Subject: Mechanical carriage clock with alarm, 300 a year

Hello,

Our customers buy clocks as retirement and wedding gifts, and they keep asking for a proper brass carriage clock: spring-driven, glazed, with a carrying handle and an alarm that rings. We would like you to design one. We expect to sell about 300 a year.

It lives on a bedside table or a mantelpiece, in heated rooms with ordinary dust, and gets carried between the two while going. With the handle folded it must fit a presentation box with room for 90 mm wide, 75 mm deep and 140 mm high. Keep it under 1.3 kg with its key. The handle should stand a snatch of twice the clock's weight. People want to see the works from the sides, the back and above.

The owner winds it once a week, so it must go eight days, and many owners are elderly: no more than 0.5 N m at the key. After regulating, three minutes a week is good enough. The alarm is wound at bedtime for up to ten hours ahead, should go off within a quarter of an hour of the set time, and should ring for at least ten seconds.

It must take the double-ended key we already stock: 3 mm and 2 mm square sockets, 50 mm long, with a 26 mm crossbar that needs room to turn.

Any clock repairer should be able to take it apart with hand tools and replace a broken pane.

We need it to cost us no more than £450 to make. Our workshop turns, mills, cuts gears, grinds, presses, solders and polishes. Within reach are foundries, sheet-metal, stamping, spinning and moulding firms, heat treaters, platers, glass cutters and the usual clock material dealers.

Regards,
Helen

---

**A week on one winding**

The clock is carried while it goes, so a pendulum is out and I need a balance. Three minutes a week asks for a lever escapement. Making one would take jewelling and hairspring work for only 300 pieces, so I buy a complete platform, 23 x 36 mm, 18,000 beats an hour. Standing flat on top of the movement, its balance has an upright axis whenever the clock stands, so small errors of poise matter little, and it shows from above. The price is a contrate wheel to turn the drive through a right angle.

The platform has 15 escape teeth and 8 leaves. At two beats a tooth, 18,000 beats means 600 escape turns an hour. I get them from 80/10 x 72/9 x 75/8 = 600.

Could the barrel drive the centre pinion directly? With 72 teeth on 12 leaves a barrel turn lasts 6 hours, and eight days take 32 turns. The spring I choose below gives 11. With an intermediate wheel it is 72/10 x 66/12 = 39.6 hours a turn, so eight days take 4.85 turns. A strip 0.3 x 1150 mm on a 7.5 mm core in a 31 mm bore makes 24.6 coils when wound and 13.6 when run down, which gives 11 turns. I use the strong part of them. I estimate 370 N mm fully wound and 190 on day eight, still to be measured.

The two plates are 2 mm brass, 27.5 mm apart. That takes the 17.3 mm barrel with the hand gearing in front of it, and the 36 mm platform reaches over both plates, which measure 31.5 mm outside. Its screws go into the plates' top edges.

Train arbors get 0.2 mm of end play. The contrate arbor cannot have that. Its teeth reach only 0.43 mm past the tips of the escape leaves, and end play changes that depth directly. It gets 0.05 mm, set by a screw in a small end stop behind the plate.

**Waking someone without stealing from the clock**

One spring could drive clock and alarm. An alarm spring of 46 N mm over 5.2 turns gives at least 0.75 J a night, over 5 J a week. The going train uses about 280 N mm x 2π x 4.85 = 8.5 J in eight days. Sharing would take more than half as much again, so the alarm gets its own barrel.

That barrel turns an alarm wheel of 15 teeth through 60/8. The teeth rock an anchor, and the anchor's arbor swings the hammer: 5.2 x 7.5 x 15 = 585 blows. How fast they come depends on friction and bounce; I estimate 11.5 seconds, within 10 to 16.

Where does a 46 mm bell go? On the back plate, 61 mm wide, it would cover a key square wherever it sat. On top it would hide the balance. So it lies in the base, mouth up, and a 1.2 mm wire carries the hammer down through a slot. The wire is driven into the anchor's arbor with 0.02 mm of interference, because solder alone would take every blow.

A release wheel turns once in twelve hours on the setting arbor. A coil spring presses its notched face against a cross pin. When the notch reaches the pin, the wheel jumps 1.4 mm toward the dial and frees the anchor's tail. A ramp then pushes it back, and a cone on the hub lifts the tail again, even against a wound spring.

Both the hands and the alarm setting slip on bowed leaf springs, so the key can turn them without forcing the train. The alarm must be set with the key turning clockwise only, which moves the alarm hand backward round its dial: the other way, the pin meets the notch's steep side and drives the hand gearing. It needs an arrow beside its square, which isn't in the model yet.

**A glass box that comes apart**

A solid brass base of 65 x 80 x 18 mm would weigh about 800 g, most of the allowance. I mill it hollow with 3 mm walls, which also makes the bell chamber.

For the frame I compare a one-piece casting with four separate columns. A casting needs a pattern and still needs its glass grooves cut, and a pane cannot slide into a closed frame. Columns screwed between base and top frame let the side and front panes slide into grooves, bedded on cork. All four share one turned profile and differ only in their grooves.

Winding is from behind, through a glazed door on two 2 mm pins. At 90 degrees the door's glass would stand 24.8 mm from the middle, while the key's crossbar on the time square sweeps out to 11.5 + 13 = 24.5 mm. That leaves no room for fingers, so the door must open further, and it opens 138 degrees. A bought ball catch keeps it shut.

The handle has curved arms, beads and a six-sided grip, so it is investment cast in one piece. It turns on 2 mm pins in two posts, whose screws also clamp the cap.

**Three hundred sets of small brass**

At this volume I avoid stamping dies. Plates and flat pieces are cut from sheet; pivot holes are reamed in one setting so that the arbors stand square. Train wheels and pinions are hobbed at standard modules, except the contrate wheel, whose upright teeth are slotted. The hobbed teeth are 25 degree involutes with shortened leaves, since straight-sided hobs cut them. Pinion arbors are 42CrMo4, hardened, with ground pivots 1.17 mm in diameter. Wheels are brass, pressed on against the leaves. The bell is spun.

The £450 settles several things: the bought platform, one column profile, and one ratchet, click, click spring and pair of hooks that serve both barrels. Glass, mainsprings, screws, pins and cork are bought too.

**Putting it together**

Wheels go on their pinions, and hooks, springs and lids into the barrels. The pillars are riveted to the front plate. The hand gearing, alarm release, barrels and arbors are laid in, and the back plate is lowered over the pivots and wedged with four taper pins. Clickwork, end stop, platform, dial and hands follow. The movement and then the bell are screwed to the base. The upper case is glazed upside down, the base with the movement is lowered into it, and four screws close it.

**Against Helen's list**

- Box: met. 80 wide, 65 deep, 125 mm high with the handle folded, in room for 90, 75 and 140. Raised, it stands about 153.5 mm, slightly over the six inches usual for this class; I kept the proportions.
- Mass: met, 1.16 kg with the key, of 1.3 allowed.
- Snatch: met. Twice the weight is 23 N; I take 25 N, all on one side if the grip is caught at its end. A pivot pin loaded at its tip, 3 mm out, then sees 25 x 3 / 0.785 = 96 MPa, the highest in the path, against a tensile strength of about 400 MPa for the softest steel ISO 2338 allows. Its M2.5 post screw sees about 7 MPa.
- Works visible: met, through side, door and top panes.
- Eight days: met in turns, 4.85 of 11. The balance's swing on day eight is to be tested.
- Key effort: 0.37 N m by estimate, to be tested.
- Stock key: met. Both square sizes fit, and the crossbar clears the open door: it sweeps 24.5 mm out, where the door stands more than 35 mm out.
- Going while carried, and three minutes a week: to be tested.
- Ten hours ahead: to be tested. I expect the alarm to lock about 50 minutes after its set time and to be fully home after two hours. Wound within those 50 minutes, it rings at once.
- Quarter of an hour: to be tested. Play in the setting spring's lugs may make an alarm 6 minutes late.
- Ten seconds of ringing: to be tested; the low end of my estimate leaves no margin. If it rings too briefly, a heavier hammer head must slow the blows.
- Dust: to be tested. Door and panes fit closely, but nothing is sealed, and the hammer's slot, 5 x 23 mm, opens into the bell chamber, which has no floor. Should dust reach the train that way, a split cover must narrow the slot round the hammer wire.
- Hand tools and panes: met. Screws open the case and taper pins the movement.
- 300 a year: not shown. The processes need no stamping dies, but the workshop's hours per clock have to be worked out.
- £450: not costed. The choices above serve it, but those hours and the bought parts must be priced before release.

Two things need care in the shop. The hammer wire must be gauged, coil by coil, or its fit is lost. The centre wheel has play both on the hand arbor and in the plate, so I cut its teeth 0.045 mm deeper to keep backlash under load.

design.py (build123d, millimetres) builds the pieces and their assembly, and ends with product, the parts list, where each made piece names the folder of its shop programs. Its other words: bodies: what moves as one, the first standing still; joins: how the copies of a body hold; joints: a tree, each at 0 in the pose drawn; holds_by: the pair that keeps a setting, or hand, or load; stops: copies that meet at the end of a range; couples: gears, screws, belts and cables; followers: pushed along until they touch; springs: their two ends; order: each copy with the way it comes from, and how far; show: about six seconds of the product at work; beside: lies by the product; pushed: stays until it is moved on; bends: pressed aside as the other moves; yearly: how many are made in a year; spec: the ratings, loads, sizes and flows of such a product. Part 1 of 2:

FILE: design.py
"""Eight-day brass carriage clock with alarm. The dial faces -x and the door +x."""
from math import acos, asin, atan2, cos, degrees, dist, hypot, pi, radians, sin, sqrt, tan

from build123d import *


PLAY, TIGHT, SHAKE = 0.05, 0.02, 0.1  # running fit, press fit, end shake at each plate
CASE_SCREW, CASE_CLEAR, CASE_SINK, SINK_H = 2.5, 2.7, 4.8, 2
SMALL_SCREW, SMALL_CLEAR = 1.6, 1.8
PIN_D, STEADY_L = 1, 4  # ISO 8752 spring pins; the short ones keep columns and click springs from turning

# Base
DEPTH, WIDTH, CORNER = 65, 80, 4
WALL, HOLLOW_R = 3, 5.5
SKIRT, LEDGE, OVOLO, PLINTH_IN, PLINTH_R, DECK = 14, 0.3, 3, 3.6, 2.5, 18
ARCH_H, ARCH_R, FOOT = 5, 4, 11.5
FLOOR, WELL, WELL_R = 16.3, (42, 62), 2  # sunk floor under the movement
PAD_W, PAD_Y, PAD_TOP = 16, 24, 17.1  # pads that the lower pillars are screwed down on
SLOT, SLOT_Y, SLOT_R = (5, 23), -7.5, 0.8  # hammer slot
BOSS_D, BOSS_Z = 7, 4.2  # bell standard
BELL_FLAT, BELL_R, BELL_LIP, BELL_T = 14, 8, 0.5, 1

# Columns and glass
COLUMN_X, COLUMN_Y, COLUMN_H, COLUMN_AF = 24.7, 32.2, 88.5, 6.5
COLUMNS = [(COLUMN_X, COLUMN_Y), (-COLUMN_X, COLUMN_Y), (-COLUMN_X, -COLUMN_Y), (COLUMN_X, -COLUMN_Y)]
CHAMFER_R, BEAD_R, FILLET_R, COVE_R, NECK_R = 4, 3.2, 2.8, 2.35, 2.6
COLUMN_TURNING = [(CHAMFER_R, 2.1), (COVE_R, 3.3, 0.8), (COVE_R, 4.8, 0.6), (FILLET_R, 5.1), (FILLET_R, 5.5), (BEAD_R, 5.8, 0.8), (BEAD_R, 6.9, 0.8), (FILLET_R, 7.2), (FILLET_R, 7.6), (NECK_R, 7.6),
                  (NECK_R, 13), (FILLET_R, 13), (FILLET_R, 13.6), (BEAD_R, 13.8, 0.5), (BEAD_R, 14.5, 0.5), (FILLET_R, 14.7), (FILLET_R, 15.3), (CHAMFER_R, 16.1),
                  (CHAMFER_R, 75.9), (FILLET_R, 76.6), (FILLET_R, 77.2), (BEAD_R, 77.4, 0.6), (BEAD_R, 78.2, 0.6), (FILLET_R, 78.4), (FILLET_R, 78.9), (COVE_R + 0.15, 79.1, 0.5), (COVE_R + 0.15, 80.4, 0.5),
                  (FILLET_R, 80.6), (FILLET_R, 81.1), (BEAD_R, 81.3, 0.6), (BEAD_R, 82.2, 0.6), (FILLET_R, 82.4), (FILLET_R, 82.9), (COVE_R, 83.3, 0.8), (COVE_R, 85, 0.8), (CHAMFER_R, 86.3)]
GROOVE_W, GROOVE_FLOOR, COLUMN_TAP = 2.2, 2.2, 6.5
GROOVES = {"front": (180, 270), "hinge": (180,), "catch": (270,)}  # the ways they open; none faces the door
GLASS_T, BEVEL_W, BEVEL_H = 2.5, 4.5, 0.7
COLUMN_CLEAR, STEADY_R, STEADY_IN = 2.6, 2.5, 2.3  # a screw and a steady pin at each end
GLASS_PLAY, GLASS_CORNER = 0.4, 2  # play in the width, and clipped corners
CORK, BED = (40, 2, 1), 0.8  # each pane is gripped between two strips of cork, squeezed to this thickness
GLAZING_W, GLAZING_DEEP, GLAZING_END = 2.6, DECK - FLOOR, 2.7  # grooves in base and top frame
GLAZING = [((2 * (COLUMN_X - GLAZING_END), GLAZING_W), (0, y)) for y in (-COLUMN_Y, COLUMN_Y)] + [((GLAZING_W, 2 * (COLUMN_Y - GLAZING_END)), (-COLUMN_X, 0))]
PANE_H = COLUMN_H + 2 * (GLAZING_DEEP - BED)

# Top
EAVES = DECK + COLUMN_H
FRAME_IN, FRAME_R, FRAME_H, COVE, COVE_LAND = 4.2, 2, 3.8, 2, 0.7
FRAME_TOP_R = FRAME_R + COVE + 0.2
FRAME_TOP = [side + 2 * (FRAME_TOP_R - FRAME_R - FRAME_IN) for side in (DEPTH, WIDTH)]
NOSE_R, NOSE_H, STEP_IN, STEP_CORNER, CAP_H, STEP_R = 2, 4.1, 2.1, 2.5, 5.7, 1
WINDOW, WINDOW_R = (32, 43), 0.8  # round corners
TOP_PANE, FRAME_WINDOW_R = (35, 46), 2.5
RIM, RIM_R, RIM_H, REBATE, REBATE_R, REBATE_H = (36.2, 46.6), 2, 2.3, (TOP_PANE[0] + 2 * BED, 47), 1.6, 4.6
CAP_TOP = EAVES + FRAME_H + CAP_H
POST_Y, POST_D, POST_FOOT, POST_NECK, POST_BALL, POST_BALL_H, PIVOT_H = 28, 7, 1.7, 3.2, 3.4, 5.6, 5.8
POSTS = [(0, -POST_Y), (0, POST_Y)]
SPIGOT_D, SPIGOT_L, POST_TAP, POST_PIN_DEEP = 5, 5.2, 5.8, 3.3
ARM_Y, ARM_D, ARM_BALL, GRIP_R = 21.3, 3.4, 3.2, 3.2
ARM_START, ARM_OUT_R, ARM_SPLAY, ARM_RUN, ARM_IN_R, GRIP_BOW = 5, 14, 24, 6.3, 7.5, 12
DOWEL_D, DOWEL_L, DOWEL_DEEP, DOWEL_SEAT, DOWEL_HOLE = 2, 6, 4, 1.98, 2.1  # ISO 2338 pins of handle and door

# Door
DOOR_X, DOOR_T, DOOR_W, DOOR_GAP, STILE = 25, 3, 56.8, 0.3, 5.5  # an ISO 7089 M2 washer on each hinge pin keeps the gap
DOOR_H = COLUMN_H - 2 * DOOR_GAP - PLAY
DOOR_LAP, DOOR_REBATE, BEZEL_T, BEZEL_IN = 1.6, 2.15, 0.8, 0.7
BEZEL_SCREWS = [(x, y) for x in (-19, 19) for y in (-DOOR_H / 2 + 2.4, DOOR_H / 2 - 2.4)]
HINGE = (DOOR_X + DOOR_T / 2, 26.3)
DOOR_STOP = (DOOR_X - BEZEL_T - DOWEL_D / 2, -24)
CATCH, DIMPLE, DIMPLE_PILOT, DOOR_RAMP = (HINGE[0], -21), 1.2, 0.8, 0.45  # ball catch under the door
CATCH_D, CATCH_L, CATCH_BALL, CATCH_STROKE, CATCH_NOSE = 3, 7, 1.5, 0.4, DECK + DOOR_GAP - PLAY  # M3 ball plunger, set with thread lock
KNOB_Y, KNOB_D, KNOB_L, KNOB_THREAD = -26.2, 6.2, 3.8, 2  # the thread has a relief at its shoulder
DOOR_OPENING, DOOR_R = (DOOR_W - 2 * STILE, DOOR_H - 2 * STILE), 1.6
DOOR_RECESS = [side + 2 * DOOR_LAP for side in DOOR_OPENING]
DOOR_PANE = (DOOR_RECESS[0] - 1, DOOR_RECESS[1] - 2 * BED)
DOOR_TAPS = {SMALL_SCREW: BEZEL_SCREWS, KNOB_THREAD: [(KNOB_Y, 0)]}

# Frame of the movement. Its places are (y, z); depths run back from the inside of the front plate.
FRONT, GAP, PLATE_T, PLATE_W, PLATE_FOOT, PLATE_TOP = -16, 27.5, 2, 61, 16.5, 101
BACK = GAP + PLATE_T
PILLAR_D, PILLAR_FLARE, PILLAR_END, PILLAR_Y = 6, 7.2, 4, 27
LOWER_PILLARS = [(y, PAD_TOP + PILLAR_D / 2) for y in (-PILLAR_Y, PILLAR_Y)]
UPPER_PILLARS = [(y, PLATE_TOP - PILLAR_FLARE / 2) for y in (-PILLAR_Y, PILLAR_Y)]
PAD_X = FRONT + GAP / 2
PILLAR_SCREWS = [(PAD_X, y) for y in (-PILLAR_Y, PILLAR_Y)]
RIVET_D, TENON = 5, 3  # a square tenon holds the thread of a lower pillar upright
TAPER, TAPER_ENDS = 30, (-5.4, 1.6)  # clock pins of 1 in 30, cut to length on both sides of their 1 mm diameter
TAPER_HOLE, TAPER_OFF = 1.2, 0.4  # the hole lies partly inside the plate, so the pin wedges the plate onto its shoulder
PIVOT, PIVOT_HOLE, OIL_SINK = 1.17, 1.2, 2.2
WINDING_SQUARE, SETTING_SQUARE, SETTING_SQUARE_AT, SQUARE_END = 3, 2, 31.5, 39  # for a standard 3 and 2 mm double clock key

# Gears as (module, teeth, shift)
# Clock teeth are cycloidal; these are involute, with a steep flank and short, blunt leaves that work mostly after the line of centres
PRESSURE_ANGLE = 25
SHIFT, TOPPED, BACKLASH = 0.2, 0.3, 0.1  # in modules
EASED = 0.15  # the centre wheel is cut so much deeper, as it has play both on the hand arbor and in the plate
BARREL, INTER_PINION = (0.5, 72, -SHIFT), (0.5, 10, SHIFT)
INTER_WHEEL, CENTRE_PINION = (0.4, 66, -SHIFT), (0.4, 12, SHIFT)  # 39.6 hours a barrel turn
CENTRE_WHEEL, THIRD_PINION = (0.3, 80, -SHIFT - EASED), (0.3, 10, SHIFT)
THIRD_WHEEL, CONTRATE_PINION = (0.3, 72, -SHIFT), (0.3, 9, SHIFT)
CONTRATE_WHEEL, ESCAPE_PINION = (0.25, 75, 0), (0.25, 8, 0)  # 600 escape turns and 18,000 beats an hour
CANNON, MINUTE_WHEEL = (0.5, 10, SHIFT), (0.5, 30, -SHIFT)
MINUTE_PINION, HOUR_WHEEL, IDLER = (0.4, 10, SHIFT), (0.4, 40, -SHIFT), (0.4, 52, SHIFT)  # the release wheel is cut like the hour wheel
ALARM_BARREL, ALARM_PINION = (0.4, 60, -SHIFT), (0.4, 8, SHIFT)


def polar(r, angle, origin=(0, 0)):
    return origin[0] + r * cos(radians(angle)), origin[1] + r * sin(radians(angle))


def bearing(a, b):
    return degrees(atan2(b[1] - a[1], b[0] - a[0]))


def turned_about(point, angle, origin=(0, 0)):
    return polar(hypot(*point), bearing((0, 0), point) + angle, origin)


def centres(a, b):
    return a[0] * (a[1] + b[1]) / 2


def tip(gear):
    module, count, shift = gear
    return module * (count / 2 + 1 + shift - TOPPED * (count <= 12))


def root(gear):
    module, count, shift = gear
    return module * (count / 2 - 1.25 + shift)


def planted(a, from_a, b, from_b):
    """The place at two centre distances, left of the line from a to b."""
    return polar(from_a, bearing(a, b) + degrees(acos((from_a**2 + dist(a, b) ** 2 - from_b**2) / (2 * from_a * dist(a, b)))), a)


# Places of the arbors
CENTRE_AT, CONTRATE_AT, SETTING_AT, TIME_AT, ALARM_AT = (0, 69), (0, 87), (0, 33), (11.5, 52), (-18, 63)
INTER_AT = planted(CENTRE_AT, centres(INTER_WHEEL, CENTRE_PINION), TIME_AT, centres(BARREL, INTER_PINION))
THIRD_AT = planted(CENTRE_AT, centres(CENTRE_WHEEL, THIRD_PINION), CONTRATE_AT, centres(THIRD_WHEEL, CONTRATE_PINION))
IDLER_AT = planted(SETTING_AT, centres(HOUR_WHEEL, IDLER), CENTRE_AT, centres(HOUR_WHEEL, IDLER))
MINUTE_AT = polar(centres(CANNON, MINUTE_WHEEL), 53, CENTRE_AT)
ALARM_WHEEL_AT = polar(centres(ALARM_BARREL, ALARM_PINION), -90, ALARM_AT)
ANCHOR_SPAN, ANCHOR_TILT = 12.8, 20
PALLET_AT = polar(ANCHOR_SPAN, ANCHOR_TILT - 90, ALARM_WHEEL_AT)
TRAIN = [INTER_AT, THIRD_AT, CONTRATE_AT, ALARM_WHEEL_AT, PALLET_AT]
STEADY = polar(STEADY_R, 15)  # under a corner of the hexagon
COLUMN_PINS = [turned_about(STEADY, 90 * k, at) for k, at in enumerate(COLUMNS)]

# Barrels: drum diameter, length, width of the teeth, depth of the front face
TIME_DRUM, ALARM_DRUM = (33.5, 17.3, 3, 3.7), (22.5, 11, 2.5, 7.8)
DRUM_WALL, DRUM_END, LID_STEP, CORE_D, JOURNAL = 1.25, 1.2, 0.4, 7.5, 4.5
BARREL_PIVOTS = (3, 4)  # holes in the front and back plate
HOOK_D, HOOK_RIVET, HOOK_SUNK = 2, 2.6, 0.25  # riveted through the arbor and through the drum; in the arbor the rivet lies under the first coil
HOOK_NECK, HOOK_NECK_L, HOOK_HEAD, HOOK_OUT = 2.6, 0.4, 3.4, 0.9
RATCHET_R, RATCHET_TEETH, RATCHET_DEEP, RATCHET_T = 7.5, 16, 1.4, 2
RATCHET_PIN_AT, RATCHET_PIN_L = BACK + RATCHET_T + SHAKE + PIN_D / 2, 6
CLICK_PIVOT, CLICK_SPRING_FOOT, CLICK_SPRING_PIN = (9.1, -7.5), (11.6, 16), (6.6, 16)  # from the middle of the ratchet
CLICK_SPRING_T, CLICK_LEAF, SPRING_SCREW, BUSH_L, BUSH_BORE = 0.8, 0.5, 2, 3, 1.7
CLICKWORK = [(TIME_AT, -110), (ALARM_AT, -75)]
CLICKS = [turned_about(CLICK_PIVOT, turn, at) for at, turn in CLICKWORK]
CLICK_SPRINGS = [turned_about(CLICK_SPRING_FOOT, turn, at) for at, turn in CLICKWORK]
SPRING_PINS = [turned_about(CLICK_SPRING_PIN, turn, at) for at, turn in CLICKWORK]
SPRING_HOLES = {SPRING_SCREW + PLAY: (0, 0), PIN_D: (CLICK_SPRING_PIN[0] - CLICK_SPRING_FOOT[0], 0)}

# Reamed bores of the wheels
SEAT, INTER_SEAT, CENTRE_SEAT, MINUTE_SEAT, PIPE_SEAT = 2, 3, 3.5, 3, 3.5
HAND_BORE, MINUTE_BORE, RELEASE_BORE, STUD_BORE = 2.5, 2, 3, 3
SLIM = SEAT - 0.1  # a train arbor, over which its wheel passes

# Depths of wheels and pinions
WHEEL_T, INTER_T = 1, 1.5
INTER_LEAVES, THIRD_LEAVES, CONTRATE_LEAVES, ALARM_LEAVES = (16.5, 22.7), (21, 26.5), (17.5, 23.5), (4.9, 11)
CENTRE_LEAVES, CENTRE_HUB = (21.5, 24.9), 26.2
CLIP_AT, CLIP_D, CLIP_T = 26.9, 1.9, 0.5  # DIN 6799 clip behind the friction spring
LEAF, LEAF_END, LEAF_HOLE = (22, 6, 0.4), 2.4, 2.7  # bowed friction springs of hands and alarm setting
LEAF_H, LEAF_FREE = 1, 1.7  # their height as fitted, at 14 N, and free
LEAF_SLOT = (7, 1.15)  # takes the lugs of the setting collar
CANNON_LEAVES, MINUTE_LEAVES = (1.15, 7), (SHAKE, 5.5)
CONTRATE_FACE, CONTRATE_CUP, CONTRATE_WEB, CONTRATE_RIM = 7.8, 2.8, 0.8, (18, 19.4)
CONTRATE_HUB = CONTRATE_LEAVES[0] - CONTRATE_FACE  # pressed home against the leaves
CONTRATE_GAP, CONTRATE_DEEP, CONTRATE_VEE = 0.45, 0.9, 0.55  # slots between upright teeth, and the 60 degree vee that points them
CONTRATE_MESH, CONTRATE_SHAKE = 0.7, 0.025  # from the tips to the escape pinion's axis, and end shake each way
IDLER_T, STUD_HEAD, STUD_HEAD_H = 2.5, 4.8, 0.6
STUD_CLIP_AT, STUD_CLIP_D, STUD_CLIP_T = 6.65, 1.5, 0.4  # DIN 6799 clip behind the minute wheel
END_STOP, END_STOP_SPAN = (4, 8.5, 2), 4.2
END_STOP_AT = polar(END_STOP_SPAN, 90, CONTRATE_AT)

# Alarm
CAM_FACE, CAM_DROP, RELEASE_T, RELEASE_HUB, RELEASE_HUB_L, RELEASE_L = 1.5, 1.4, 1.6, 10, 2.1, 6.5
HUB_LEAD = (1.2, 1.5)  # cone that lifts the tail of the anchor when the hub comes back, also against a wound alarm
NOTCH_HALF, NOTCH_RAMP, NOTCH_R, CAM_PIN_R = 0.6, 2.6, 4.2, 3.6
COLLAR_D, COLLAR_L = 6, 2
LUG_W, LUG_H = 1, 0.5  # the collar turns its friction spring by two lugs, so that the tips rub on the back plate
COLLAR_AT = GAP - LEAF_H - COLLAR_L
COIL_D, COIL_WIRE, COIL_FREE, COIL_L = 4.2, 0.3, 22, COLLAR_AT - CAM_FACE - RELEASE_L
ESCAPE_R, ESCAPE_TEETH, ESCAPE_DEEP, ESCAPE_T = 9.5, 15, 2.2, 1.2
PALLET_HALF, PALLET_RATE, PALLET_LIFT, SWING = 42, 0.9, 4, (-5.5, 6)  # the anchor spans 3.5 teeth and is locked at mid swing
BANKING_AT, BANKING_L = turned_about((-7, 0.6), ANCHOR_TILT + SWING[1], PALLET_AT), 8  # ISO 2338 pin that ends the back swing
ANCHOR_FACE, ANCHOR_T, ANCHOR_SEAT, PALLET_ARBOR_D, PALLET_COLLAR = 3.4, 2, 3, 2.8, 3.6
HAMMER_AT, WIRE_D, HAMMER_DROP, HEAD_D, HEAD_L = 6.3, 1.2, 26.4, 4, 13
WIRE_SEAT, WIRE_LEAD = WIRE_D - TIGHT, 0.15  # music wire to ASTM A228, driven into the pallet arbor, which stays tough, as sold
SLOT_AT = (FRONT + HAMMER_AT, SLOT_Y)
TAIL_REST, TAIL_PAD, TAIL_W = 125, 3, 2  # where on the release hub the tail lies, and its flat pad

# Platform escapement, standard size 23 x 36
PLATFORM, PLATFORM_X = (36, 23, 1.5), -0.2
PLATFORM_SCREW = 1.2
PLATFORM_SCREWS = [(FRONT + depth, y) for depth in (-PLATE_T / 2, GAP + PLATE_T / 2) for y in (-9, 9)]
ESCAPE_X, BALANCE_X = FRONT + CONTRATE_FACE - CONTRATE_MESH, -0.5

# Dial and hands
DIAL, DIAL_T, DIAL_GAP, DIAL_Z = (59, 89), 1, 0.5, 61.3
DIAL_FEET = [(y, z) for y in (-24, 24) for z in (30, 84)]
FOOT_HOLE, FOOT_SEAT = 3, 2  # in the front plate and in the dial
CHAPTER_R, ALARM_CHAPTER_R, TICK_DEEP = 26, 8.5, 0.3
HAND_T, HOUR_HAND_AT, MINUTE_HAND_AT = 0.8, -4.8, -6.2
HOURS, ALARM_HOURS = 10 + 10 / 60, 11

UP = (Align.CENTER, Align.CENTER, Align.MIN)
DOWN = (Align.CENTER, Align.CENTER, Align.MAX)


def outline(points):
    """A face through points; a third number rounds that corner."""
    with BuildSketch() as sketch:
        with BuildLine():
            Polyline([p[:2] for p in points], close=True)
        make_face()
        for x, y, radius in (p for p in points if len(p) == 3):
            fillet(sketch.vertices().sort_by_distance((x, y, 0))[0], radius)
    return sketch.sketch


def turn(points):
    """Adds a body of revolution through (radius, z) points."""
    with BuildSketch(Plane.XZ) as sketch:
        add(outline(points))
    revolve(sketch.sketch, Axis.Z)


def steps(start, *lengths):
    """Adds a stepped shaft that begins at start: (diameter, where it ends), ... The smallest steps are lead-in cones."""
    points = [(0, start)]
    for d, end in lengths:
        r, z = points[-1]
        lead = 0.2 * (abs(d / 2 - r) < 0.15)
        points[-1:] = [(r, z - lead * (d / 2 < r)), (d / 2, z + lead * (d / 2 > r)), (d / 2, end)]
    turn(points + [(0, points[-1][1])])


def prism(face, z0, z1, mode=Mode.ADD):
    extrude(face.moved(Pos(0, 0, z0)), z1 - z0, dir=(0, 0, 1), mode=mode)


def slab(size, corner, z0, z1, at=(0, 0), mode=Mode.ADD):
    with BuildSketch() as sketch:
        with Locations(at):
            RectangleRounded(*size[:2], corner)
    prism(sketch.sketch, z0, z1, mode)


def holes(d, places=((0, 0),), z0=-200, z1=200):
    with Locations([(x, y, z0) for x, y in places]):
        Cylinder(d / 2, z1 - z0, align=UP, mode=Mode.SUBTRACT)


def blind(d, depth, origin, way):
    """A drilled hole with its point."""
    with Locations(Plane(origin, z_dir=way)):
        Cylinder(d / 2, depth, align=UP, mode=Mode.SUBTRACT)
        with Locations((0, 0, depth)):
            Cone(d / 2, 0, 0.3 * d, align=UP, mode=Mode.SUBTRACT)


def cross_hole(d, z, y0=-20, y1=20):
    with Locations((0, (y0 + y1) / 2, z)):
        Cylinder(d / 2, y1 - y0, rotation=(90, 0, 0), mode=Mode.SUBTRACT)


def square(size, z0, z1=SQUARE_END):
    """Mills four flats on the end of an arbor."""
    with BuildSketch() as waste:
        Circle(size)
        Rectangle(size, size, rotation=45, mode=Mode.SUBTRACT)
    prism(waste.sketch, z0, z1, Mode.SUBTRACT)


def cut_teeth(gear, z0, z1):
    """Cuts involute teeth, the first one on +x."""
    module, count, shift = gear
    angle = radians(PRESSURE_ANGLE)
    base, floor, top = module * count / 2 * cos(angle), root(gear), tip(gear) + 0.02 * module

    def flank(r, side):
        roll = acos(min(base / r, 1))
        half = (pi / 2 - 2 * shift * tan(angle) + BACKLASH) / count - tan(angle) + angle + tan(roll) - roll
        return polar(r, side * degrees(half))

    start = max(base, floor)
    with BuildSketch() as gap:
        with BuildLine():
            for side in (1, -1):
                ThreePointArc([flank(r, side) for r in (start, (start + top) / 2, top)])
            Polyline([flank(r, side) for r, side in dict.fromkeys([(start, 1), (floor, 1), (floor, -1), (start, -1)])])
            Polyline(flank(top, 1), (top + module, 0), flank(top, -1))
        make_face()
    with BuildSketch() as gaps:
        with PolarLocations(0, count, 180 / count):
            add(gap.sketch)
    prism(gaps.sketch, z0, z1, Mode.SUBTRACT)


def inset(by):
    return DEPTH - 2 * by, WIDTH - 2 * by


def top_edges(part):
    return part.faces().sort_by(Axis.Z)[-1].outer_wire().edges()


def sunk_floor():
    with BuildSketch() as floor:
        Rectangle(*WELL)
        with Locations([(PAD_X, side * WELL[1] / 2) for side in (1, -1)]):
            Rectangle(PAD_W, WELL[1] - 2 * PAD_Y, mode=Mode.SUBTRACT)
        fillet(floor.vertices(), WELL_R)
    return floor.sketch

def make_base():
    with BuildPart() as base:
        slab(inset(LEDGE), CORNER - LEDGE, 0, SKIRT + OVOLO)
        fillet(top_edges(base), OVOLO)
        slab(inset(0), CORNER, 0, SKIRT)
        slab(inset(PLINTH_IN), PLINTH_R, SKIRT, DECK)
        slab(inset(WALL), HOLLOW_R, 0, SKIRT, mode=Mode.SUBTRACT)
        for plane, side in ((Plane.XZ, DEPTH), (Plane.YZ, WIDTH)):
            with BuildSketch(plane):
                RectangleRounded(side - 2 * FOOT, 2 * ARCH_H, ARCH_R)
            extrude(amount=WIDTH, both=True, mode=Mode.SUBTRACT)
        steps(BOSS_Z, (BOSS_D, SKIRT))
        slab(WELL, WELL_R, PAD_TOP, DECK, mode=Mode.SUBTRACT)
        prism(sunk_floor(), FLOOR, PAD_TOP, Mode.SUBTRACT)
        slab(SLOT, SLOT_R, SKIRT, DECK, SLOT_AT, Mode.SUBTRACT)
        for size, at in GLAZING:
            slab(size, SLOT_R, FLOOR, DECK, at, Mode.SUBTRACT)
        holes(CASE_SCREW)
        holes(CASE_CLEAR, PILLAR_SCREWS)
        holes(COLUMN_CLEAR, COLUMNS, SKIRT)
        holes(PIN_D + PLAY, COLUMN_PINS, SKIRT)
        holes(DOWEL_SEAT, [DOOR_STOP], SKIRT)
        holes(DOWEL_HOLE, [HINGE], SKIRT)
        holes(CATCH_D, [CATCH], SKIRT)
    return base.part


def make_bell():
    r, top = BELL_FLAT + BELL_R, BELL_R + BELL_LIP
    with BuildPart() as bell:
        turn([(0, 0), (r, 0, BELL_R), (r, top), (r + BELL_T, top), (r + BELL_T, -BELL_T, BELL_R + BELL_T), (0, -BELL_T)])
        holes(CASE_CLEAR)
    return bell.part


def column_turning():
    return outline([(0, 0), (CHAMFER_R, 0), *COLUMN_TURNING, (CHAMFER_R, COLUMN_H), (0, COLUMN_H)])


def column(*grooves):
    """A hexagon with a flat to the corner of the case, and grooves for glass at these angles."""
    with BuildPart() as part:
        with BuildSketch():
            RegularPolygon(COLUMN_AF / 2, 6, major_radius=False, rotation=15)
            with Locations([Location(polar(GROOVE_FLOOR, angle), angle) for angle in grooves]):
                Rectangle(COLUMN_AF, GROOVE_W, align=(Align.MIN, Align.CENTER), mode=Mode.SUBTRACT)
        extrude(amount=COLUMN_H)
        with BuildSketch(Plane.XZ):
            add(column_turning())
        revolve(axis=Axis.Z, mode=Mode.INTERSECT)
        for z, way in ((0, 1), (COLUMN_H, -1)):
            blind(CASE_SCREW, COLUMN_TAP, (0, 0, z), (0, 0, way))
            blind(PIN_D, STEADY_IN, (*STEADY, z), (0, 0, way))
    return part.part


def make_column():
    return column(*GROOVES["front"])


def make_hinge_column():
    return column(*GROOVES["hinge"])


def make_catch_column():
    return column(*GROOVES["catch"])


def make_top_frame():
    with BuildPart() as frame:
        slab(inset(FRAME_IN), FRAME_R, 0, FRAME_H)
        slab(FRAME_TOP, FRAME_TOP_R, FRAME_H - COVE_LAND, FRAME_H)
        fillet(frame.faces().filter_by(Plane.XY).sort_by(Axis.Z)[1].inner_wires()[0].edges(), COVE)
        slab(RIM, RIM_R, FRAME_H, FRAME_H + RIM_H)  # carries the top pane
        slab(WINDOW, FRAME_WINDOW_R, 0, FRAME_H + RIM_H, mode=Mode.SUBTRACT)
        for size, at in GLAZING:
            slab(size, SLOT_R, 0, GLAZING_DEEP, at, Mode.SUBTRACT)
        holes(CASE_CLEAR, POSTS)
        holes(COLUMN_CLEAR, COLUMNS)
        holes(PIN_D + PLAY, COLUMN_PINS)
        holes(CASE_SINK, COLUMNS, FRAME_H - SINK_H)
        holes(CASE_SINK, POSTS, 0, SINK_H)
        holes(DOWEL_HOLE, [HINGE])
    return frame.part


def make_cap():
    with BuildPart() as cap:
        slab(inset(0), CORNER, 0, NOSE_H)
        fillet(cap.edges().filter_by(Plane.XY), NOSE_R)
        slab(inset(STEP_IN), STEP_CORNER, NOSE_H, CAP_H)
        fillet(top_edges(cap), STEP_R)
        slab(REBATE, REBATE_R, 0, REBATE_H, mode=Mode.SUBTRACT)
        slab(WINDOW, WINDOW_R, 0, CAP_H, mode=Mode.SUBTRACT)
        holes(SPIGOT_D, POSTS)
    return cap.part


def make_handle_post():
    shank, half = SPIGOT_D / 2 - PLAY, POST_BALL_H / 2
    with BuildPart() as post:
        turn([(0, -SPIGOT_L), (shank, -SPIGOT_L), (shank, 0), (POST_D / 2, 0), (POST_D / 2, POST_FOOT), (POST_NECK / 2, POST_FOOT + 0.3, 0.7), (POST_NECK / 2, PIVOT_H), (0, PIVOT_H)])
        turn([(0, PIVOT_H - half), (POST_BALL, PIVOT_H - half, half - 0.1), (POST_BALL, PIVOT_H + half, half - 0.1), (0, PIVOT_H + half)])  # a flattened ball
        blind(CASE_SCREW, POST_TAP, (0, 0, -SPIGOT_L), (0, 0, 1))
        blind(DOWEL_HOLE, POST_PIN_DEEP, (0, -POST_BALL, PIVOT_H), (0, 1, 0))
    return post.part


ARM_KNEE = polar(ARM_OUT_R, ARM_SPLAY - 90, (ARM_START, ARM_Y + ARM_OUT_R))
ARM_ELBOW = polar(ARM_IN_R, ARM_SPLAY - 90, polar(ARM_RUN, ARM_SPLAY, ARM_KNEE))
GRIP_END = polar(ARM_IN_R, GRIP_BOW, ARM_ELBOW)
GRIP_BOW_R = GRIP_END[1] / sin(radians(GRIP_BOW))
GRIP_X = GRIP_END[0] + GRIP_BOW_R * (1 - cos(radians(GRIP_BOW)))
HANDLE_DROOP = degrees(asin(PIVOT_H / hypot(GRIP_X, GRIP_R)) - atan2(GRIP_R, GRIP_X))


def handle_casting():
    with BuildPart() as handle:
        with BuildLine() as path:
            Line((0, ARM_Y), (ARM_START, ARM_Y))
            JernArc((ARM_START, ARM_Y), (1, 0), ARM_OUT_R, ARM_SPLAY)
            run = PolarLine(ARM_KNEE, ARM_RUN, ARM_SPLAY)
            JernArc(run @ 1, run % 1, ARM_IN_R, GRIP_BOW - 90 - ARM_SPLAY)
        with BuildSketch(Plane.YZ):
            with Locations((ARM_Y, 0)):
                Circle(ARM_D / 2)
        sweep(path=path.wire())
        with BuildSketch():  # ball and collar
            with Locations((0, ARM_Y)):
                Circle(ARM_BALL)
                add(outline([(0, 0), (ARM_START, 0), (ARM_START, ARM_D / 2), (4, 2.1), (3.4, 2.9, 0.4), (2.8, 2), (0, 2)]))
            split(bisect_by=Plane.XZ.offset(-ARM_Y), keep=Keep.BOTTOM)
        revolve(axis=Axis((0, ARM_Y, 0), (1, 0, 0)))
        with Locations(Plane((*GRIP_END, 0), z_dir=(*polar(1, GRIP_BOW + 90), 0))):  # bead at the end of the grip
            add(bead())
        mirror(about=Plane.XZ)
        bow = Axis((GRIP_X - GRIP_BOW_R, 0, 0), (0, 0, 1))
        with BuildSketch(Plane.XZ) as grip:
            with Locations((GRIP_X, 0)):
                RegularPolygon(GRIP_R, 6, rotation=30)
        revolve(grip.sketch.rotate(bow, 0.4 - GRIP_BOW), bow, 2 * GRIP_BOW - 0.8)
    return handle.part


def bead():
    with BuildPart() as ring:
        turn([(0, -1), (2.3, -1), (2.3, -0.3), (2.6, -0.3, 0.2), (2.6, 0.6, 0.6), (0, 0.6)])
    return ring.part


def make_handle():
    with BuildPart() as handle:
        add(handle_casting())
        for side in (1, -1):
            blind(DOWEL_SEAT, DOWEL_DEEP, (0, side * (ARM_Y + ARM_BALL), 0), (0, -side, 0))
    return handle.part


def make_door_frame():
    with BuildPart() as door:
        Box(DOOR_W, DOOR_H, DOOR_T, align=UP)
        slab(DOOR_OPENING, DOOR_R, 0, DOOR_T, mode=Mode.SUBTRACT)
        slab(DOOR_RECESS, DOOR_R, 0, DOOR_REBATE, mode=Mode.SUBTRACT)
        for d, places in DOOR_TAPS.items():
            holes(d, places)
        for side in (1, -1):
            blind(DOWEL_SEAT, DOWEL_DEEP, (HINGE[1], side * DOOR_H / 2, DOOR_T / 2), (0, -side, 0))
        with BuildSketch(Plane.YZ):  # 30 degree ramp for the ball
            add(outline([(-DOOR_H / 2, 0), (DOOR_RAMP * tan(radians(30)) - DOOR_H / 2, 0), (-DOOR_H / 2, DOOR_RAMP)]))
        extrude(amount=DOOR_W, both=True, mode=Mode.SUBTRACT)
        dimple = Plane((CATCH[1], -DOOR_H / 2, DOOR_T / 2), z_dir=(0, 1, 0))
        blind(DIMPLE_PILOT, 1, dimple.origin, dimple.z_dir)
        with Locations(dimple):
            Cone(DIMPLE / 2, 0, DIMPLE / 2, align=UP, mode=Mode.SUBTRACT)
    return door.part


def make_door_bezel():
    with BuildPart() as bezel:
        slab((DOOR_W - 2 * BEZEL_IN, DOOR_H - 2 * BEZEL_IN), 1, 0, BEZEL_T)
        slab(DOOR_OPENING, DOOR_R, 0, BEZEL_T, mode=Mode.SUBTRACT)
        holes(SMALL_CLEAR, BEZEL_SCREWS)
    return bezel.part


def make_knob():
    with BuildPart() as knob:
        turn([(0, -DOOR_T), (KNOB_THREAD / 2, -DOOR_T), (KNOB_THREAD / 2, 0), (2.2, 0), (2.2, 0.4), (1.1, 1.4, 0.9), (2, KNOB_L - 1.2, 0.6), (KNOB_D / 2, KNOB_L - 1.1, 0.4), (KNOB_D / 2, KNOB_L - 0.2, 0.4), (0, KNOB_L)])
    return knob.part


def pane(size):
    """Bought bevelled glass with clipped corners."""
    with BuildPart() as glass:
        Box(*size, GLASS_T - BEVEL_H, align=UP)
        extrude(glass.faces().sort_by(Axis.Z)[-1], BEVEL_H, taper=degrees(atan2(BEVEL_W, BEVEL_H)))
        with GridLocations(*size, 2, 2):
            Box(GLASS_CORNER * sqrt(2), GLASS_CORNER * sqrt(2), GLASS_T, rotation=(0, 0, 45), align=UP, mode=Mode.SUBTRACT)
    return glass.part


# Holes of the plates as diameter: places. The tapped ones take their screws' sizes.
FRONT_HOLES = {PIVOT_HOLE: TRAIN, DOWEL_SEAT: [BANKING_AT], SEAT: [MINUTE_AT, IDLER_AT], HAND_BORE: [SETTING_AT], BARREL_PIVOTS[0]: [TIME_AT, ALARM_AT, *DIAL_FEET, *LOWER_PILLARS], PILLAR_END: [CENTRE_AT, *UPPER_PILLARS]}
BACK_HOLES = {PIN_D: SPRING_PINS, PIVOT_HOLE: TRAIN, HAND_BORE: [SETTING_AT, CENTRE_AT], BARREL_PIVOTS[1]: [TIME_AT, ALARM_AT, *LOWER_PILLARS, *UPPER_PILLARS]}
BACK_TAPS = {SMALL_SCREW: [END_STOP_AT, *CLICKS], SPRING_SCREW: CLICK_SPRINGS}
EDGE_TAP = 3.5


def plate(bores, taps, sinks):
    with BuildPart() as part:
        slab((PLATE_W, PLATE_TOP - PLATE_FOOT), 0.5, 0, PLATE_T, (0, (PLATE_TOP + PLATE_FOOT) / 2))
        for d, places in [*bores.items(), *taps.items()]:
            holes(d, places)
        for _, y in PLATFORM_SCREWS[:2]:
            blind(PLATFORM_SCREW, EDGE_TAP, (y, PLATE_TOP, PLATE_T / 2), (0, -1, 0))
        for face, way, d, places in sinks:
            with Locations([Plane((x, y, face), z_dir=(0, 0, way)) for x, y in places]):
                Cone(d / 2, 0, d / 2, align=UP, mode=Mode.SUBTRACT)
    return part.part


def make_front_plate():
    with BuildPart() as part:
        add(plate(FRONT_HOLES, {}, [(0, 1, OIL_SINK, TRAIN), (0, 1, RIVET_D, LOWER_PILLARS + UPPER_PILLARS)]))
        with Locations(LOWER_PILLARS):
            Box(TENON, TENON, PLATE_T, rotation=(0, 0, 45), align=UP, mode=Mode.SUBTRACT)
    return part.part


def make_back_plate():
    return plate(BACK_HOLES, BACK_TAPS, [(PLATE_T, -1, OIL_SINK, TRAIN)])


def pillar(lower, unriveted=0):
    """unriveted: the length of the tenon before its end is spread."""
    r, end, tenon = PILLAR_D / 2, (PILLAR_END - PLAY) / 2, unriveted or PLATE_T
    flare = [(PILLAR_FLARE / 2, 0), (PILLAR_FLARE / 2, 0.4), (r - 0.05, 2.7, 0.6), (r + 0.45, 3.4, 0.4), (r, 4.1, 0.6)]
    with BuildPart() as part:
        turn([(0, -tenon), (end, -tenon), (end, 0), *flare, *[(p[0], GAP - p[1], *p[2:]) for p in flare[::-1]], (end, GAP), (end, BACK + 3, 0.8), (0, BACK + 3)])
        cross_hole(TAPER_HOLE, BACK + TAPER_OFF)
        if lower:
            cross_hole(CASE_SCREW, GAP / 2)
            square(TENON - TIGHT, -tenon, 0)
        if not unriveted:
            turn([(0, -PLATE_T), (RIVET_D / 2, -PLATE_T), (0, RIVET_D / 2 - PLATE_T)])
    return part.part


def make_upper_pillar():
    return pillar(False)


def make_lower_pillar():
    return pillar(True)


def hook_hole(mouth, way, depth, sink):
    with Locations(Plane(mouth, z_dir=(way, 0, 0))):
        Cylinder(HOOK_D / 2, depth, align=UP, mode=Mode.SUBTRACT)
        Cone(sink / 2, 0, sink / 2, align=UP, mode=Mode.SUBTRACT)


def barrel(drum, gear):
    d, length, teeth, _ = drum
    with BuildPart() as part:
        steps(0, (2 * tip(gear), teeth), (d, length))
        holes(d - 2 * DRUM_WALL, z0=DRUM_END)
        holes(d - 2 * DRUM_WALL + 2 * LID_STEP, z0=length - DRUM_END)
        holes(JOURNAL)
        cut_teeth(gear, 0, teeth)
        hook_hole((d / 2, 0, length / 2), -1, DRUM_WALL + 0.5, HOOK_RIVET)
    return part.part


def lid(drum):
    with BuildPart() as part:
        steps(0, (drum[0] - 2 * DRUM_WALL + 2 * LID_STEP + 3 * TIGHT, DRUM_END))
        holes(JOURNAL)
    return part.part


def barrel_arbor(drum):
    _, length, _, front = drum
    with BuildPart() as part:
        steps(-PLATE_T, (BARREL_PIVOTS[0] - PLAY, SHAKE), (JOURNAL - PLAY, front + DRUM_END + PLAY), (CORE_D, front + length - DRUM_END - PLAY), (JOURNAL - PLAY, GAP - SHAKE), (BARREL_PIVOTS[1] - PLAY, SQUARE_END))
        square(WINDING_SQUARE, BACK - SHAKE)
        hook_hole((-CORE_D / 2, 0, front + length / 2), 1, CORE_D, HOOK_RIVET + 2 * HOOK_SUNK)
        with Locations(Rot(0, 0, 45)):
            with Locations((0, 0, RATCHET_PIN_AT)):
                Cylinder(PIN_D / 2, CORE_D, rotation=(90, 0, 0), mode=Mode.SUBTRACT)
    return part.part


def make_time_barrel():
    return barrel(TIME_DRUM, BARREL)


def make_alarm_barrel():
    return barrel(ALARM_DRUM, ALARM_BARREL)


def make_time_lid():
    return lid(TIME_DRUM)


def make_alarm_lid():
    return lid(ALARM_DRUM)


def make_time_arbor():
    return barrel_arbor(TIME_DRUM)


def make_alarm_arbor():
    return barrel_arbor(ALARM_DRUM)


HOOK_SEATS = {"arbor": CORE_D - HOOK_SUNK, "drum": DRUM_WALL + 0.07}  # the shoulder meets the hollow wall at its rim


def hook(length, riveted=True):
    """The eye of the mainspring passes over the head and pulls into the neck, whose shoulder lies at z = 0."""
    with BuildPart() as part:
        steps(-length, (HOOK_D - 2 * PLAY, 0), (HOOK_NECK, HOOK_NECK_L), (HOOK_HEAD, HOOK_OUT))
        if riveted:
            turn([(0, -length), (HOOK_RIVET / 2, -length), (0, HOOK_RIVET / 2 - length)])
    return part.part


def make_spring_hook():
    return hook(HOOK_SEATS["arbor"])


def make_barrel_hook():
    return hook(HOOK_SEATS["drum"])

def spiral(inner, outer, turns, thickness, tail, room=0):
    """A band that winds outward clockwise in half circles, from +x to +x; its first and last turn leave more room."""
    half_turns = [(k, min(k, 2) + max(k + 2 - 2 * turns, 0)) for k in range(2 * turns + 1)]
    ends = [(-1) ** k * (inner + (outer - inner - 2 * room) * k / (2 * turns) + room * wide / 2) for k, wide in half_turns]
    with BuildSketch() as band:
        with BuildLine():
            for side in (thickness / 2, -thickness / 2):
                for a, b in zip(ends, ends[1:]):
                    CenterArc(((a + b) / 2, 0), abs(a - b) / 2 + side, 0 if a > 0 else 180, -180)
                for r, way in ((inner, 1), (outer, -1)):
                    CenterArc((0, 0), r + side, 0, way * degrees(tail / r))
            for r, way in ((inner, 1), (outer, -1)):
                Line(*[polar(r + side, way * degrees(tail / r)) for side in (thickness / 2, -thickness / 2)])
        make_face()
    return band.sketch


def mainspring(drum, width, thickness, turns):
    """Bought, with an eye at each end; its coils lie evenly spaced here."""
    inner, outer, eye = CORE_D / 2 + thickness / 2, drum[0] / 2 - DRUM_WALL - thickness / 2, HOOK_HEAD / 2 + PLAY
    with BuildPart() as spring:
        prism(spiral(inner, outer, turns, thickness, 3.5, HOOK_OUT / 2), -width / 2, width / 2)
        for r, way in ((inner, -1), (outer, 1)):
            with Locations(Rot(0, 0, way * degrees((eye - HOOK_NECK / 2) / r)) * Pos(r - 0.25, 0, 0)):
                Cylinder(eye, 1, rotation=(0, 90, 0), mode=Mode.SUBTRACT)
    return spring.part


def saw_teeth(r, count, deep, foot, cutter):
    """Teeth whose steep sides face clockwise; foot is the part of a pitch that the sloping back takes."""
    pitch = 360 / count
    return outline([p for k in range(count) for p in ((*polar(r - deep, k * pitch), cutter), polar(r, k * pitch), polar(r, k * pitch + degrees(0.25 / r)), (*polar(r - deep, (k + foot) * pitch), cutter))])


def make_ratchet():
    with BuildPart() as ratchet:
        prism(saw_teeth(RATCHET_R, RATCHET_TEETH, RATCHET_DEEP, 0.6, 0.55), 0, RATCHET_T)
        Box(WINDING_SQUARE + PLAY, WINDING_SQUARE + PLAY, 3 * RATCHET_T, mode=Mode.SUBTRACT)
    return ratchet.part


def make_click():
    with BuildPart() as click:
        prism(outline([(-3.1, 7.45, 0.5), (-1.25, 5.1, 1), (-2.6, 1, 2), (-2.6, -2.6, 2.5), (3, -2.6, 2.5), (2.2, 1.2, 3), (0.6, 5, 3), (-0.5, 7.45, 0.5)]), 0, RATCHET_T)
        holes(STUD_BORE)
    return click.part


def make_click_spring():
    """Its nose is drawn 0.4 into the back of the click; a screw and a steady pin hold its foot."""
    x, y, side = CLICK_PIVOT[0] + 0.3 - CLICK_SPRING_FOOT[0], CLICK_PIVOT[1] + 5 - CLICK_SPRING_FOOT[1], CLICK_LEAF / 2
    leaf = [(-side, -2.2, 1), (-side, y + 1.5, 0.5), (x - 0.15, y + 0.4, 0.4), (x + 0.1, y - 0.6, 0.4), (side, y - 0.6, 0.5), (side, -2.2, 1)]
    with BuildPart() as spring:
        prism(outline(leaf + [(2.4, -2.2, 1), (2.4, 2.4, 2), (-6.6, 1.4, 1.2), (-6.6, -1.4, 1.2)]), 0, CLICK_SPRING_T)
        for d, at in SPRING_HOLES.items():
            holes(d, [at])
    return spring.part


def leaf_blank():
    x, y, end = LEAF[0] / 2, LEAF[1] / 2, LEAF_END / 2
    with BuildSketch() as blank:
        add(outline([(x, -end, 0.8), (x, end, 0.8), (0, y + 0.3, 20), (-x, end, 0.8), (-x, -end, 0.8), (0, -y - 0.3, 20)]))
        Circle(LEAF_HOLE / 2, mode=Mode.SUBTRACT)
        SlotOverall(*LEAF_SLOT, mode=Mode.SUBTRACT)
    return blank.sketch


def leaf_radius(height):
    """Of the hollow side."""
    return (LEAF[0] / 2) ** 2 / (2 * (height - LEAF[2]))


def make_friction_spring():
    """Its crown lies at z = 0."""
    r = leaf_radius(LEAF_H)
    with BuildPart() as spring:
        prism(leaf_blank(), 0, LEAF_H)
        with Locations((0, 0, r + LEAF[2])):
            Cylinder(r + LEAF[2], LEAF[0], rotation=(90, 0, 0), mode=Mode.INTERSECT)
            Cylinder(r, LEAF[0], rotation=(90, 0, 0), mode=Mode.SUBTRACT)
    return spring.part


def make_click_bush():
    """The screw clamps it to the plate, and the click turns under its flange."""
    with BuildPart() as bush:
        steps(0, (STUD_BORE - PLAY, RATCHET_T + 2 * SHAKE), (STUD_HEAD, BUSH_L))
        holes(BUSH_BORE)
    return bush.part


def make_idler_stud():
    neck = IDLER_T + 2 * SHAKE
    with BuildPart() as stud:
        steps(-PLATE_T, (SEAT + TIGHT, 0), (STUD_BORE - PLAY, neck), (STUD_HEAD, neck + STUD_HEAD_H))
    return stud.part


STUD_GROOVE = (STUD_CLIP_AT - PLAY, STUD_CLIP_AT + STUD_CLIP_T + PLAY)


def make_minute_stud():
    with BuildPart() as stud:
        steps(-PLATE_T, (SEAT + TIGHT, -0.2), (MINUTE_BORE - PLAY, STUD_GROOVE[0]), (STUD_CLIP_D, STUD_GROOVE[1]), (MINUTE_BORE - PLAY, STUD_GROOVE[1] + 0.8))
    return stud.part


def pinion(gear, leaves, before, behind, shake=SHAKE):
    """An arbor between the plates with its leaves cut from the solid."""
    with BuildPart() as part:
        steps(0.2 - PLATE_T, (PIVOT, shake), *before, (2 * tip(gear), leaves[1]), *behind, (PIVOT, BACK - 0.2))
        cut_teeth(gear, *leaves)
    return part.part


def make_intermediate_pinion():
    return pinion(INTER_PINION, INTER_LEAVES, [(INTER_SEAT, INTER_LEAVES[0])], [(INTER_SEAT + TIGHT, INTER_LEAVES[1] + 2), (INTER_SEAT - 0.2, GAP - SHAKE)])


def make_third_pinion():
    return pinion(THIRD_PINION, THIRD_LEAVES, [(SLIM, THIRD_LEAVES[0] - 2), (SEAT + TIGHT, THIRD_LEAVES[0])], [(SLIM, GAP - SHAKE)])


def make_contrate_pinion():
    return pinion(CONTRATE_PINION, CONTRATE_LEAVES, [(SLIM, CONTRATE_FACE + CONTRATE_CUP - CONTRATE_WEB), (SEAT + TIGHT, CONTRATE_LEAVES[0])], [(SLIM, GAP - SHAKE)], CONTRATE_SHAKE)


def make_alarm_pinion():
    return pinion(ALARM_PINION, ALARM_LEAVES, [(SLIM, ALARM_LEAVES[0] - 2), (SEAT + TIGHT, ALARM_LEAVES[0])], [(SLIM, GAP - SHAKE)])


def crossings(rim, hub, arm=1.5):
    """The four windows of a wheel."""
    with BuildSketch() as windows:
        Circle(rim)
        Circle(hub, mode=Mode.SUBTRACT)
        with PolarLocations(0, 2, 0, 180):
            Rectangle(3 * rim, arm, mode=Mode.SUBTRACT)
        fillet(windows.vertices(), 0.5)
    return windows.sketch


def wheel(gear, bore, thickness=WHEEL_T):
    with BuildPart() as part:
        steps(0, (2 * tip(gear), thickness))
        if thickness < IDLER_T:
            prism(crossings(root(gear) - 1.4, bore / 2 + 1.4), 0, thickness, Mode.SUBTRACT)
        holes(bore)
        cut_teeth(gear, 0, thickness)
    return part.part


def make_intermediate_wheel():
    return wheel(INTER_WHEEL, INTER_SEAT, INTER_T)


def make_centre_wheel():
    return wheel(CENTRE_WHEEL, CENTRE_SEAT)


def make_third_wheel():
    return wheel(THIRD_WHEEL, SEAT)


def make_minute_wheel():
    return wheel(MINUTE_WHEEL, MINUTE_SEAT)


def make_idler():
    return wheel(IDLER, STUD_BORE, IDLER_T)


CONTRATE_HOLE, CONTRATE_HOLES = 4, [polar(5.5, 60 * k) for k in range(6)]


def make_contrate_wheel():
    """Slim upright teeth for a clock pinion, slotted by a broach; their tips are bevelled where a clock's are rounded."""
    half, side = CONTRATE_VEE * tan(radians(30)), CONTRATE_GAP / 2
    flank = [(half, 0), (side, CONTRATE_VEE * (1 - side / half)), (side, CONTRATE_DEEP)]
    with BuildPart() as part:
        steps(0, (CONTRATE_RIM[1], CONTRATE_CUP), (4.5, CONTRATE_CUP + 1), (3.2, CONTRATE_HUB))
        holes(CONTRATE_RIM[0], z1=CONTRATE_CUP - CONTRATE_WEB)
        holes(SEAT)
        holes(CONTRATE_HOLE, CONTRATE_HOLES)
        with BuildPart(mode=Mode.PRIVATE) as gap:
            with BuildSketch(Plane.YZ.offset(CONTRATE_RIM[0] / 2 - 0.2)):
                add(outline(flank + [(-y, z) for y, z in flank[::-1]]))
            extrude(amount=1.5, dir=(1, 0, 0))
        with PolarLocations(0, CONTRATE_WHEEL[1], 180 / CONTRATE_WHEEL[1]):
            add(gap.part, mode=Mode.SUBTRACT)
    return part.part


def make_end_stop():
    with BuildPart() as block:
        slab(END_STOP, 1.5, 0, END_STOP[2], (0, END_STOP_SPAN / 2))
        holes(SMALL_SCREW)
        holes(SMALL_CLEAR, [(0, END_STOP_SPAN)])
    return block.part


def make_hand_arbor():
    shaft = HAND_BORE - PLAY
    with BuildPart() as part:
        steps(MINUTE_HAND_AT - 0.2, (SEAT + TIGHT, MINUTE_HAND_AT + HAND_T), (shaft, CANNON_LEAVES[0]), (HAND_BORE + TIGHT, CANNON_LEAVES[1]), (3.4, CENTRE_LEAVES[0]),
              (shaft, CLIP_AT - PLAY), (CLIP_D, CLIP_AT + CLIP_T), (shaft, SQUARE_END))
        square(SETTING_SQUARE, SETTING_SQUARE_AT)
    return part.part


def hollow_pinion(gear, leaves, bore, *hub):
    with BuildPart() as part:
        steps(leaves[0], (2 * tip(gear), leaves[1]), *hub)
        holes(bore)
        cut_teeth(gear, *leaves)
    return part.part


def make_centre_pinion():
    return hollow_pinion(CENTRE_PINION, CENTRE_LEAVES, HAND_BORE, (CENTRE_SEAT + TIGHT, CENTRE_HUB))


def make_cannon_pinion():
    return hollow_pinion(CANNON, CANNON_LEAVES, HAND_BORE)


def make_minute_pinion():
    return hollow_pinion(MINUTE_PINION, MINUTE_LEAVES, MINUTE_BORE, (MINUTE_SEAT + TIGHT, MINUTE_LEAVES[1] + WHEEL_T))


def make_hour_wheel():
    with BuildPart() as part:
        steps(HOUR_HAND_AT - 0.2, (PIPE_SEAT + TIGHT, HOUR_HAND_AT + HAND_T), (PILLAR_END - PLAY, SHAKE), (2 * tip(HOUR_WHEEL), SHAKE + WHEEL_T))
        holes(HAND_BORE)
        cut_teeth(HOUR_WHEEL, SHAKE, SHAKE + WHEEL_T)
    return part.part


def make_release_wheel():
    with BuildPart() as part:
        steps(0, (2 * tip(HOUR_WHEEL), RELEASE_T), (RELEASE_HUB, RELEASE_HUB_L), (5, RELEASE_L))
        with Locations((0, 0, RELEASE_HUB_L)):
            Cone(RELEASE_HUB / 2, RELEASE_HUB / 2 - HUB_LEAD[0], HUB_LEAD[1], align=UP)
        holes(RELEASE_BORE)
        cut_teeth(HOUR_WHEEL, 0, RELEASE_T)
        with BuildSketch(Plane.YZ):  # the notch: a steep side, a floor and a ramp
            add(outline([(NOTCH_HALF, 0), (NOTCH_HALF, CAM_DROP), (-NOTCH_HALF, CAM_DROP), (-NOTCH_HALF - NOTCH_RAMP, 0)]))
        extrude(amount=NOTCH_R, dir=(1, 0, 0), mode=Mode.SUBTRACT)
    return part.part


def make_setting_arbor():
    shaft = HAND_BORE - PLAY
    with BuildPart() as part:
        steps(HOUR_HAND_AT - 0.2, (SEAT + TIGHT, HOUR_HAND_AT + HAND_T), (shaft, 0), (RELEASE_BORE - PLAY, COLLAR_AT), (HAND_BORE + TIGHT, COLLAR_AT + COLLAR_L), (shaft, SQUARE_END))
        square(SETTING_SQUARE, SETTING_SQUARE_AT)
        cross_hole(PIN_D, CAM_FACE - PIN_D / 2)
    return part.part


def ring(outer, bore, length):
    with BuildPart() as part:
        steps(0, (outer, length))
        holes(bore)
    return part.part


def make_setting_collar():
    with BuildPart() as collar:
        add(ring(COLLAR_D, HAND_BORE, COLLAR_L + LUG_H))
        with BuildSketch() as waste:
            Circle(COLLAR_D)
            Rectangle(COLLAR_D, LUG_W, mode=Mode.SUBTRACT)
        prism(waste.sketch, COLLAR_L, COLLAR_L + LUG_H, Mode.SUBTRACT)
    return collar.part


def make_release_spring():
    return ring(COIL_D, COIL_D - 2 * COIL_WIRE, COIL_L)


def make_alarm_wheel():
    with BuildPart() as part:
        prism(saw_teeth(ESCAPE_R, ESCAPE_TEETH, ESCAPE_DEEP, 0.58, 0.8), 0, ESCAPE_T)
        holes(SEAT)
    return part.part


def pallet(side, swing):
    """Where a tooth's tip bears on the entry (1) or exit (-1) pallet at that swing of the anchor."""
    tooth = polar(ESCAPE_R, side * (PALLET_HALF + PALLET_RATE * swing) - 90, (0, ANCHOR_SPAN))
    return turned_about(tooth, -swing)


def tail(along, out=0):
    """A point of the anchor's tail, along and out from where it lies on the release hub."""
    y, z = turned_about((RELEASE_HUB / 2 + out, along), TAIL_REST, SETTING_AT)
    return turned_about((y - PALLET_AT[0], z - PALLET_AT[1]), -ANCHOR_TILT)


def make_anchor():
    """Pallets and tail are one outline, so the depth of the lock needs no setting."""
    pallets = [pallet(1, 2 * PALLET_LIFT), pallet(1, 0), pallet(1, -PALLET_LIFT), (5.7, 3, 0.8), (0, 2.5, 8), (-5.3, 3, 0.8), pallet(-1, -2 * PALLET_LIFT), pallet(-1, 0), pallet(-1, PALLET_LIFT)]
    arm = [(*tail(TAIL_PAD / 2), 0.8), (*tail(-TAIL_PAD / 2), 0.5), (*tail(-TAIL_PAD / 2, TAIL_W), 1), (5.5, -0.8, 1)]
    with BuildPart() as anchor:
        prism(outline([*pallets, (-8, 5.8, 0.8), (-8, 2.6, 2), (0, -3.4, 2.6), *arm, (8.5, 2.6, 2)]), 0, ANCHOR_T)
        holes(ANCHOR_SEAT)
    return anchor.part


def make_pallet_arbor():
    with BuildPart() as part:
        steps(0.2 - PLATE_T, (PIVOT, SHAKE), (PALLET_ARBOR_D, ANCHOR_FACE), (ANCHOR_SEAT + TIGHT, ANCHOR_FACE + ANCHOR_T), (PALLET_COLLAR, HAMMER_AT + 1.5), (PALLET_ARBOR_D, GAP - SHAKE), (PIVOT, BACK - 0.2))
        cross_hole(WIRE_SEAT, HAMMER_AT)
    return part.part


def make_hammer_wire():
    """It ends flush with arbor and head, and is bent a little on the bench until the head just meets the bell."""
    with BuildPart() as wire:
        steps(-HAMMER_DROP - HEAD_D / 2, (WIRE_D, PALLET_COLLAR / 2))
        chamfer(wire.edges().filter_by(GeomType.CIRCLE), WIRE_LEAD)
    return wire.part


HEAD_NOSE = 3.25  # from the wire to the face that strikes
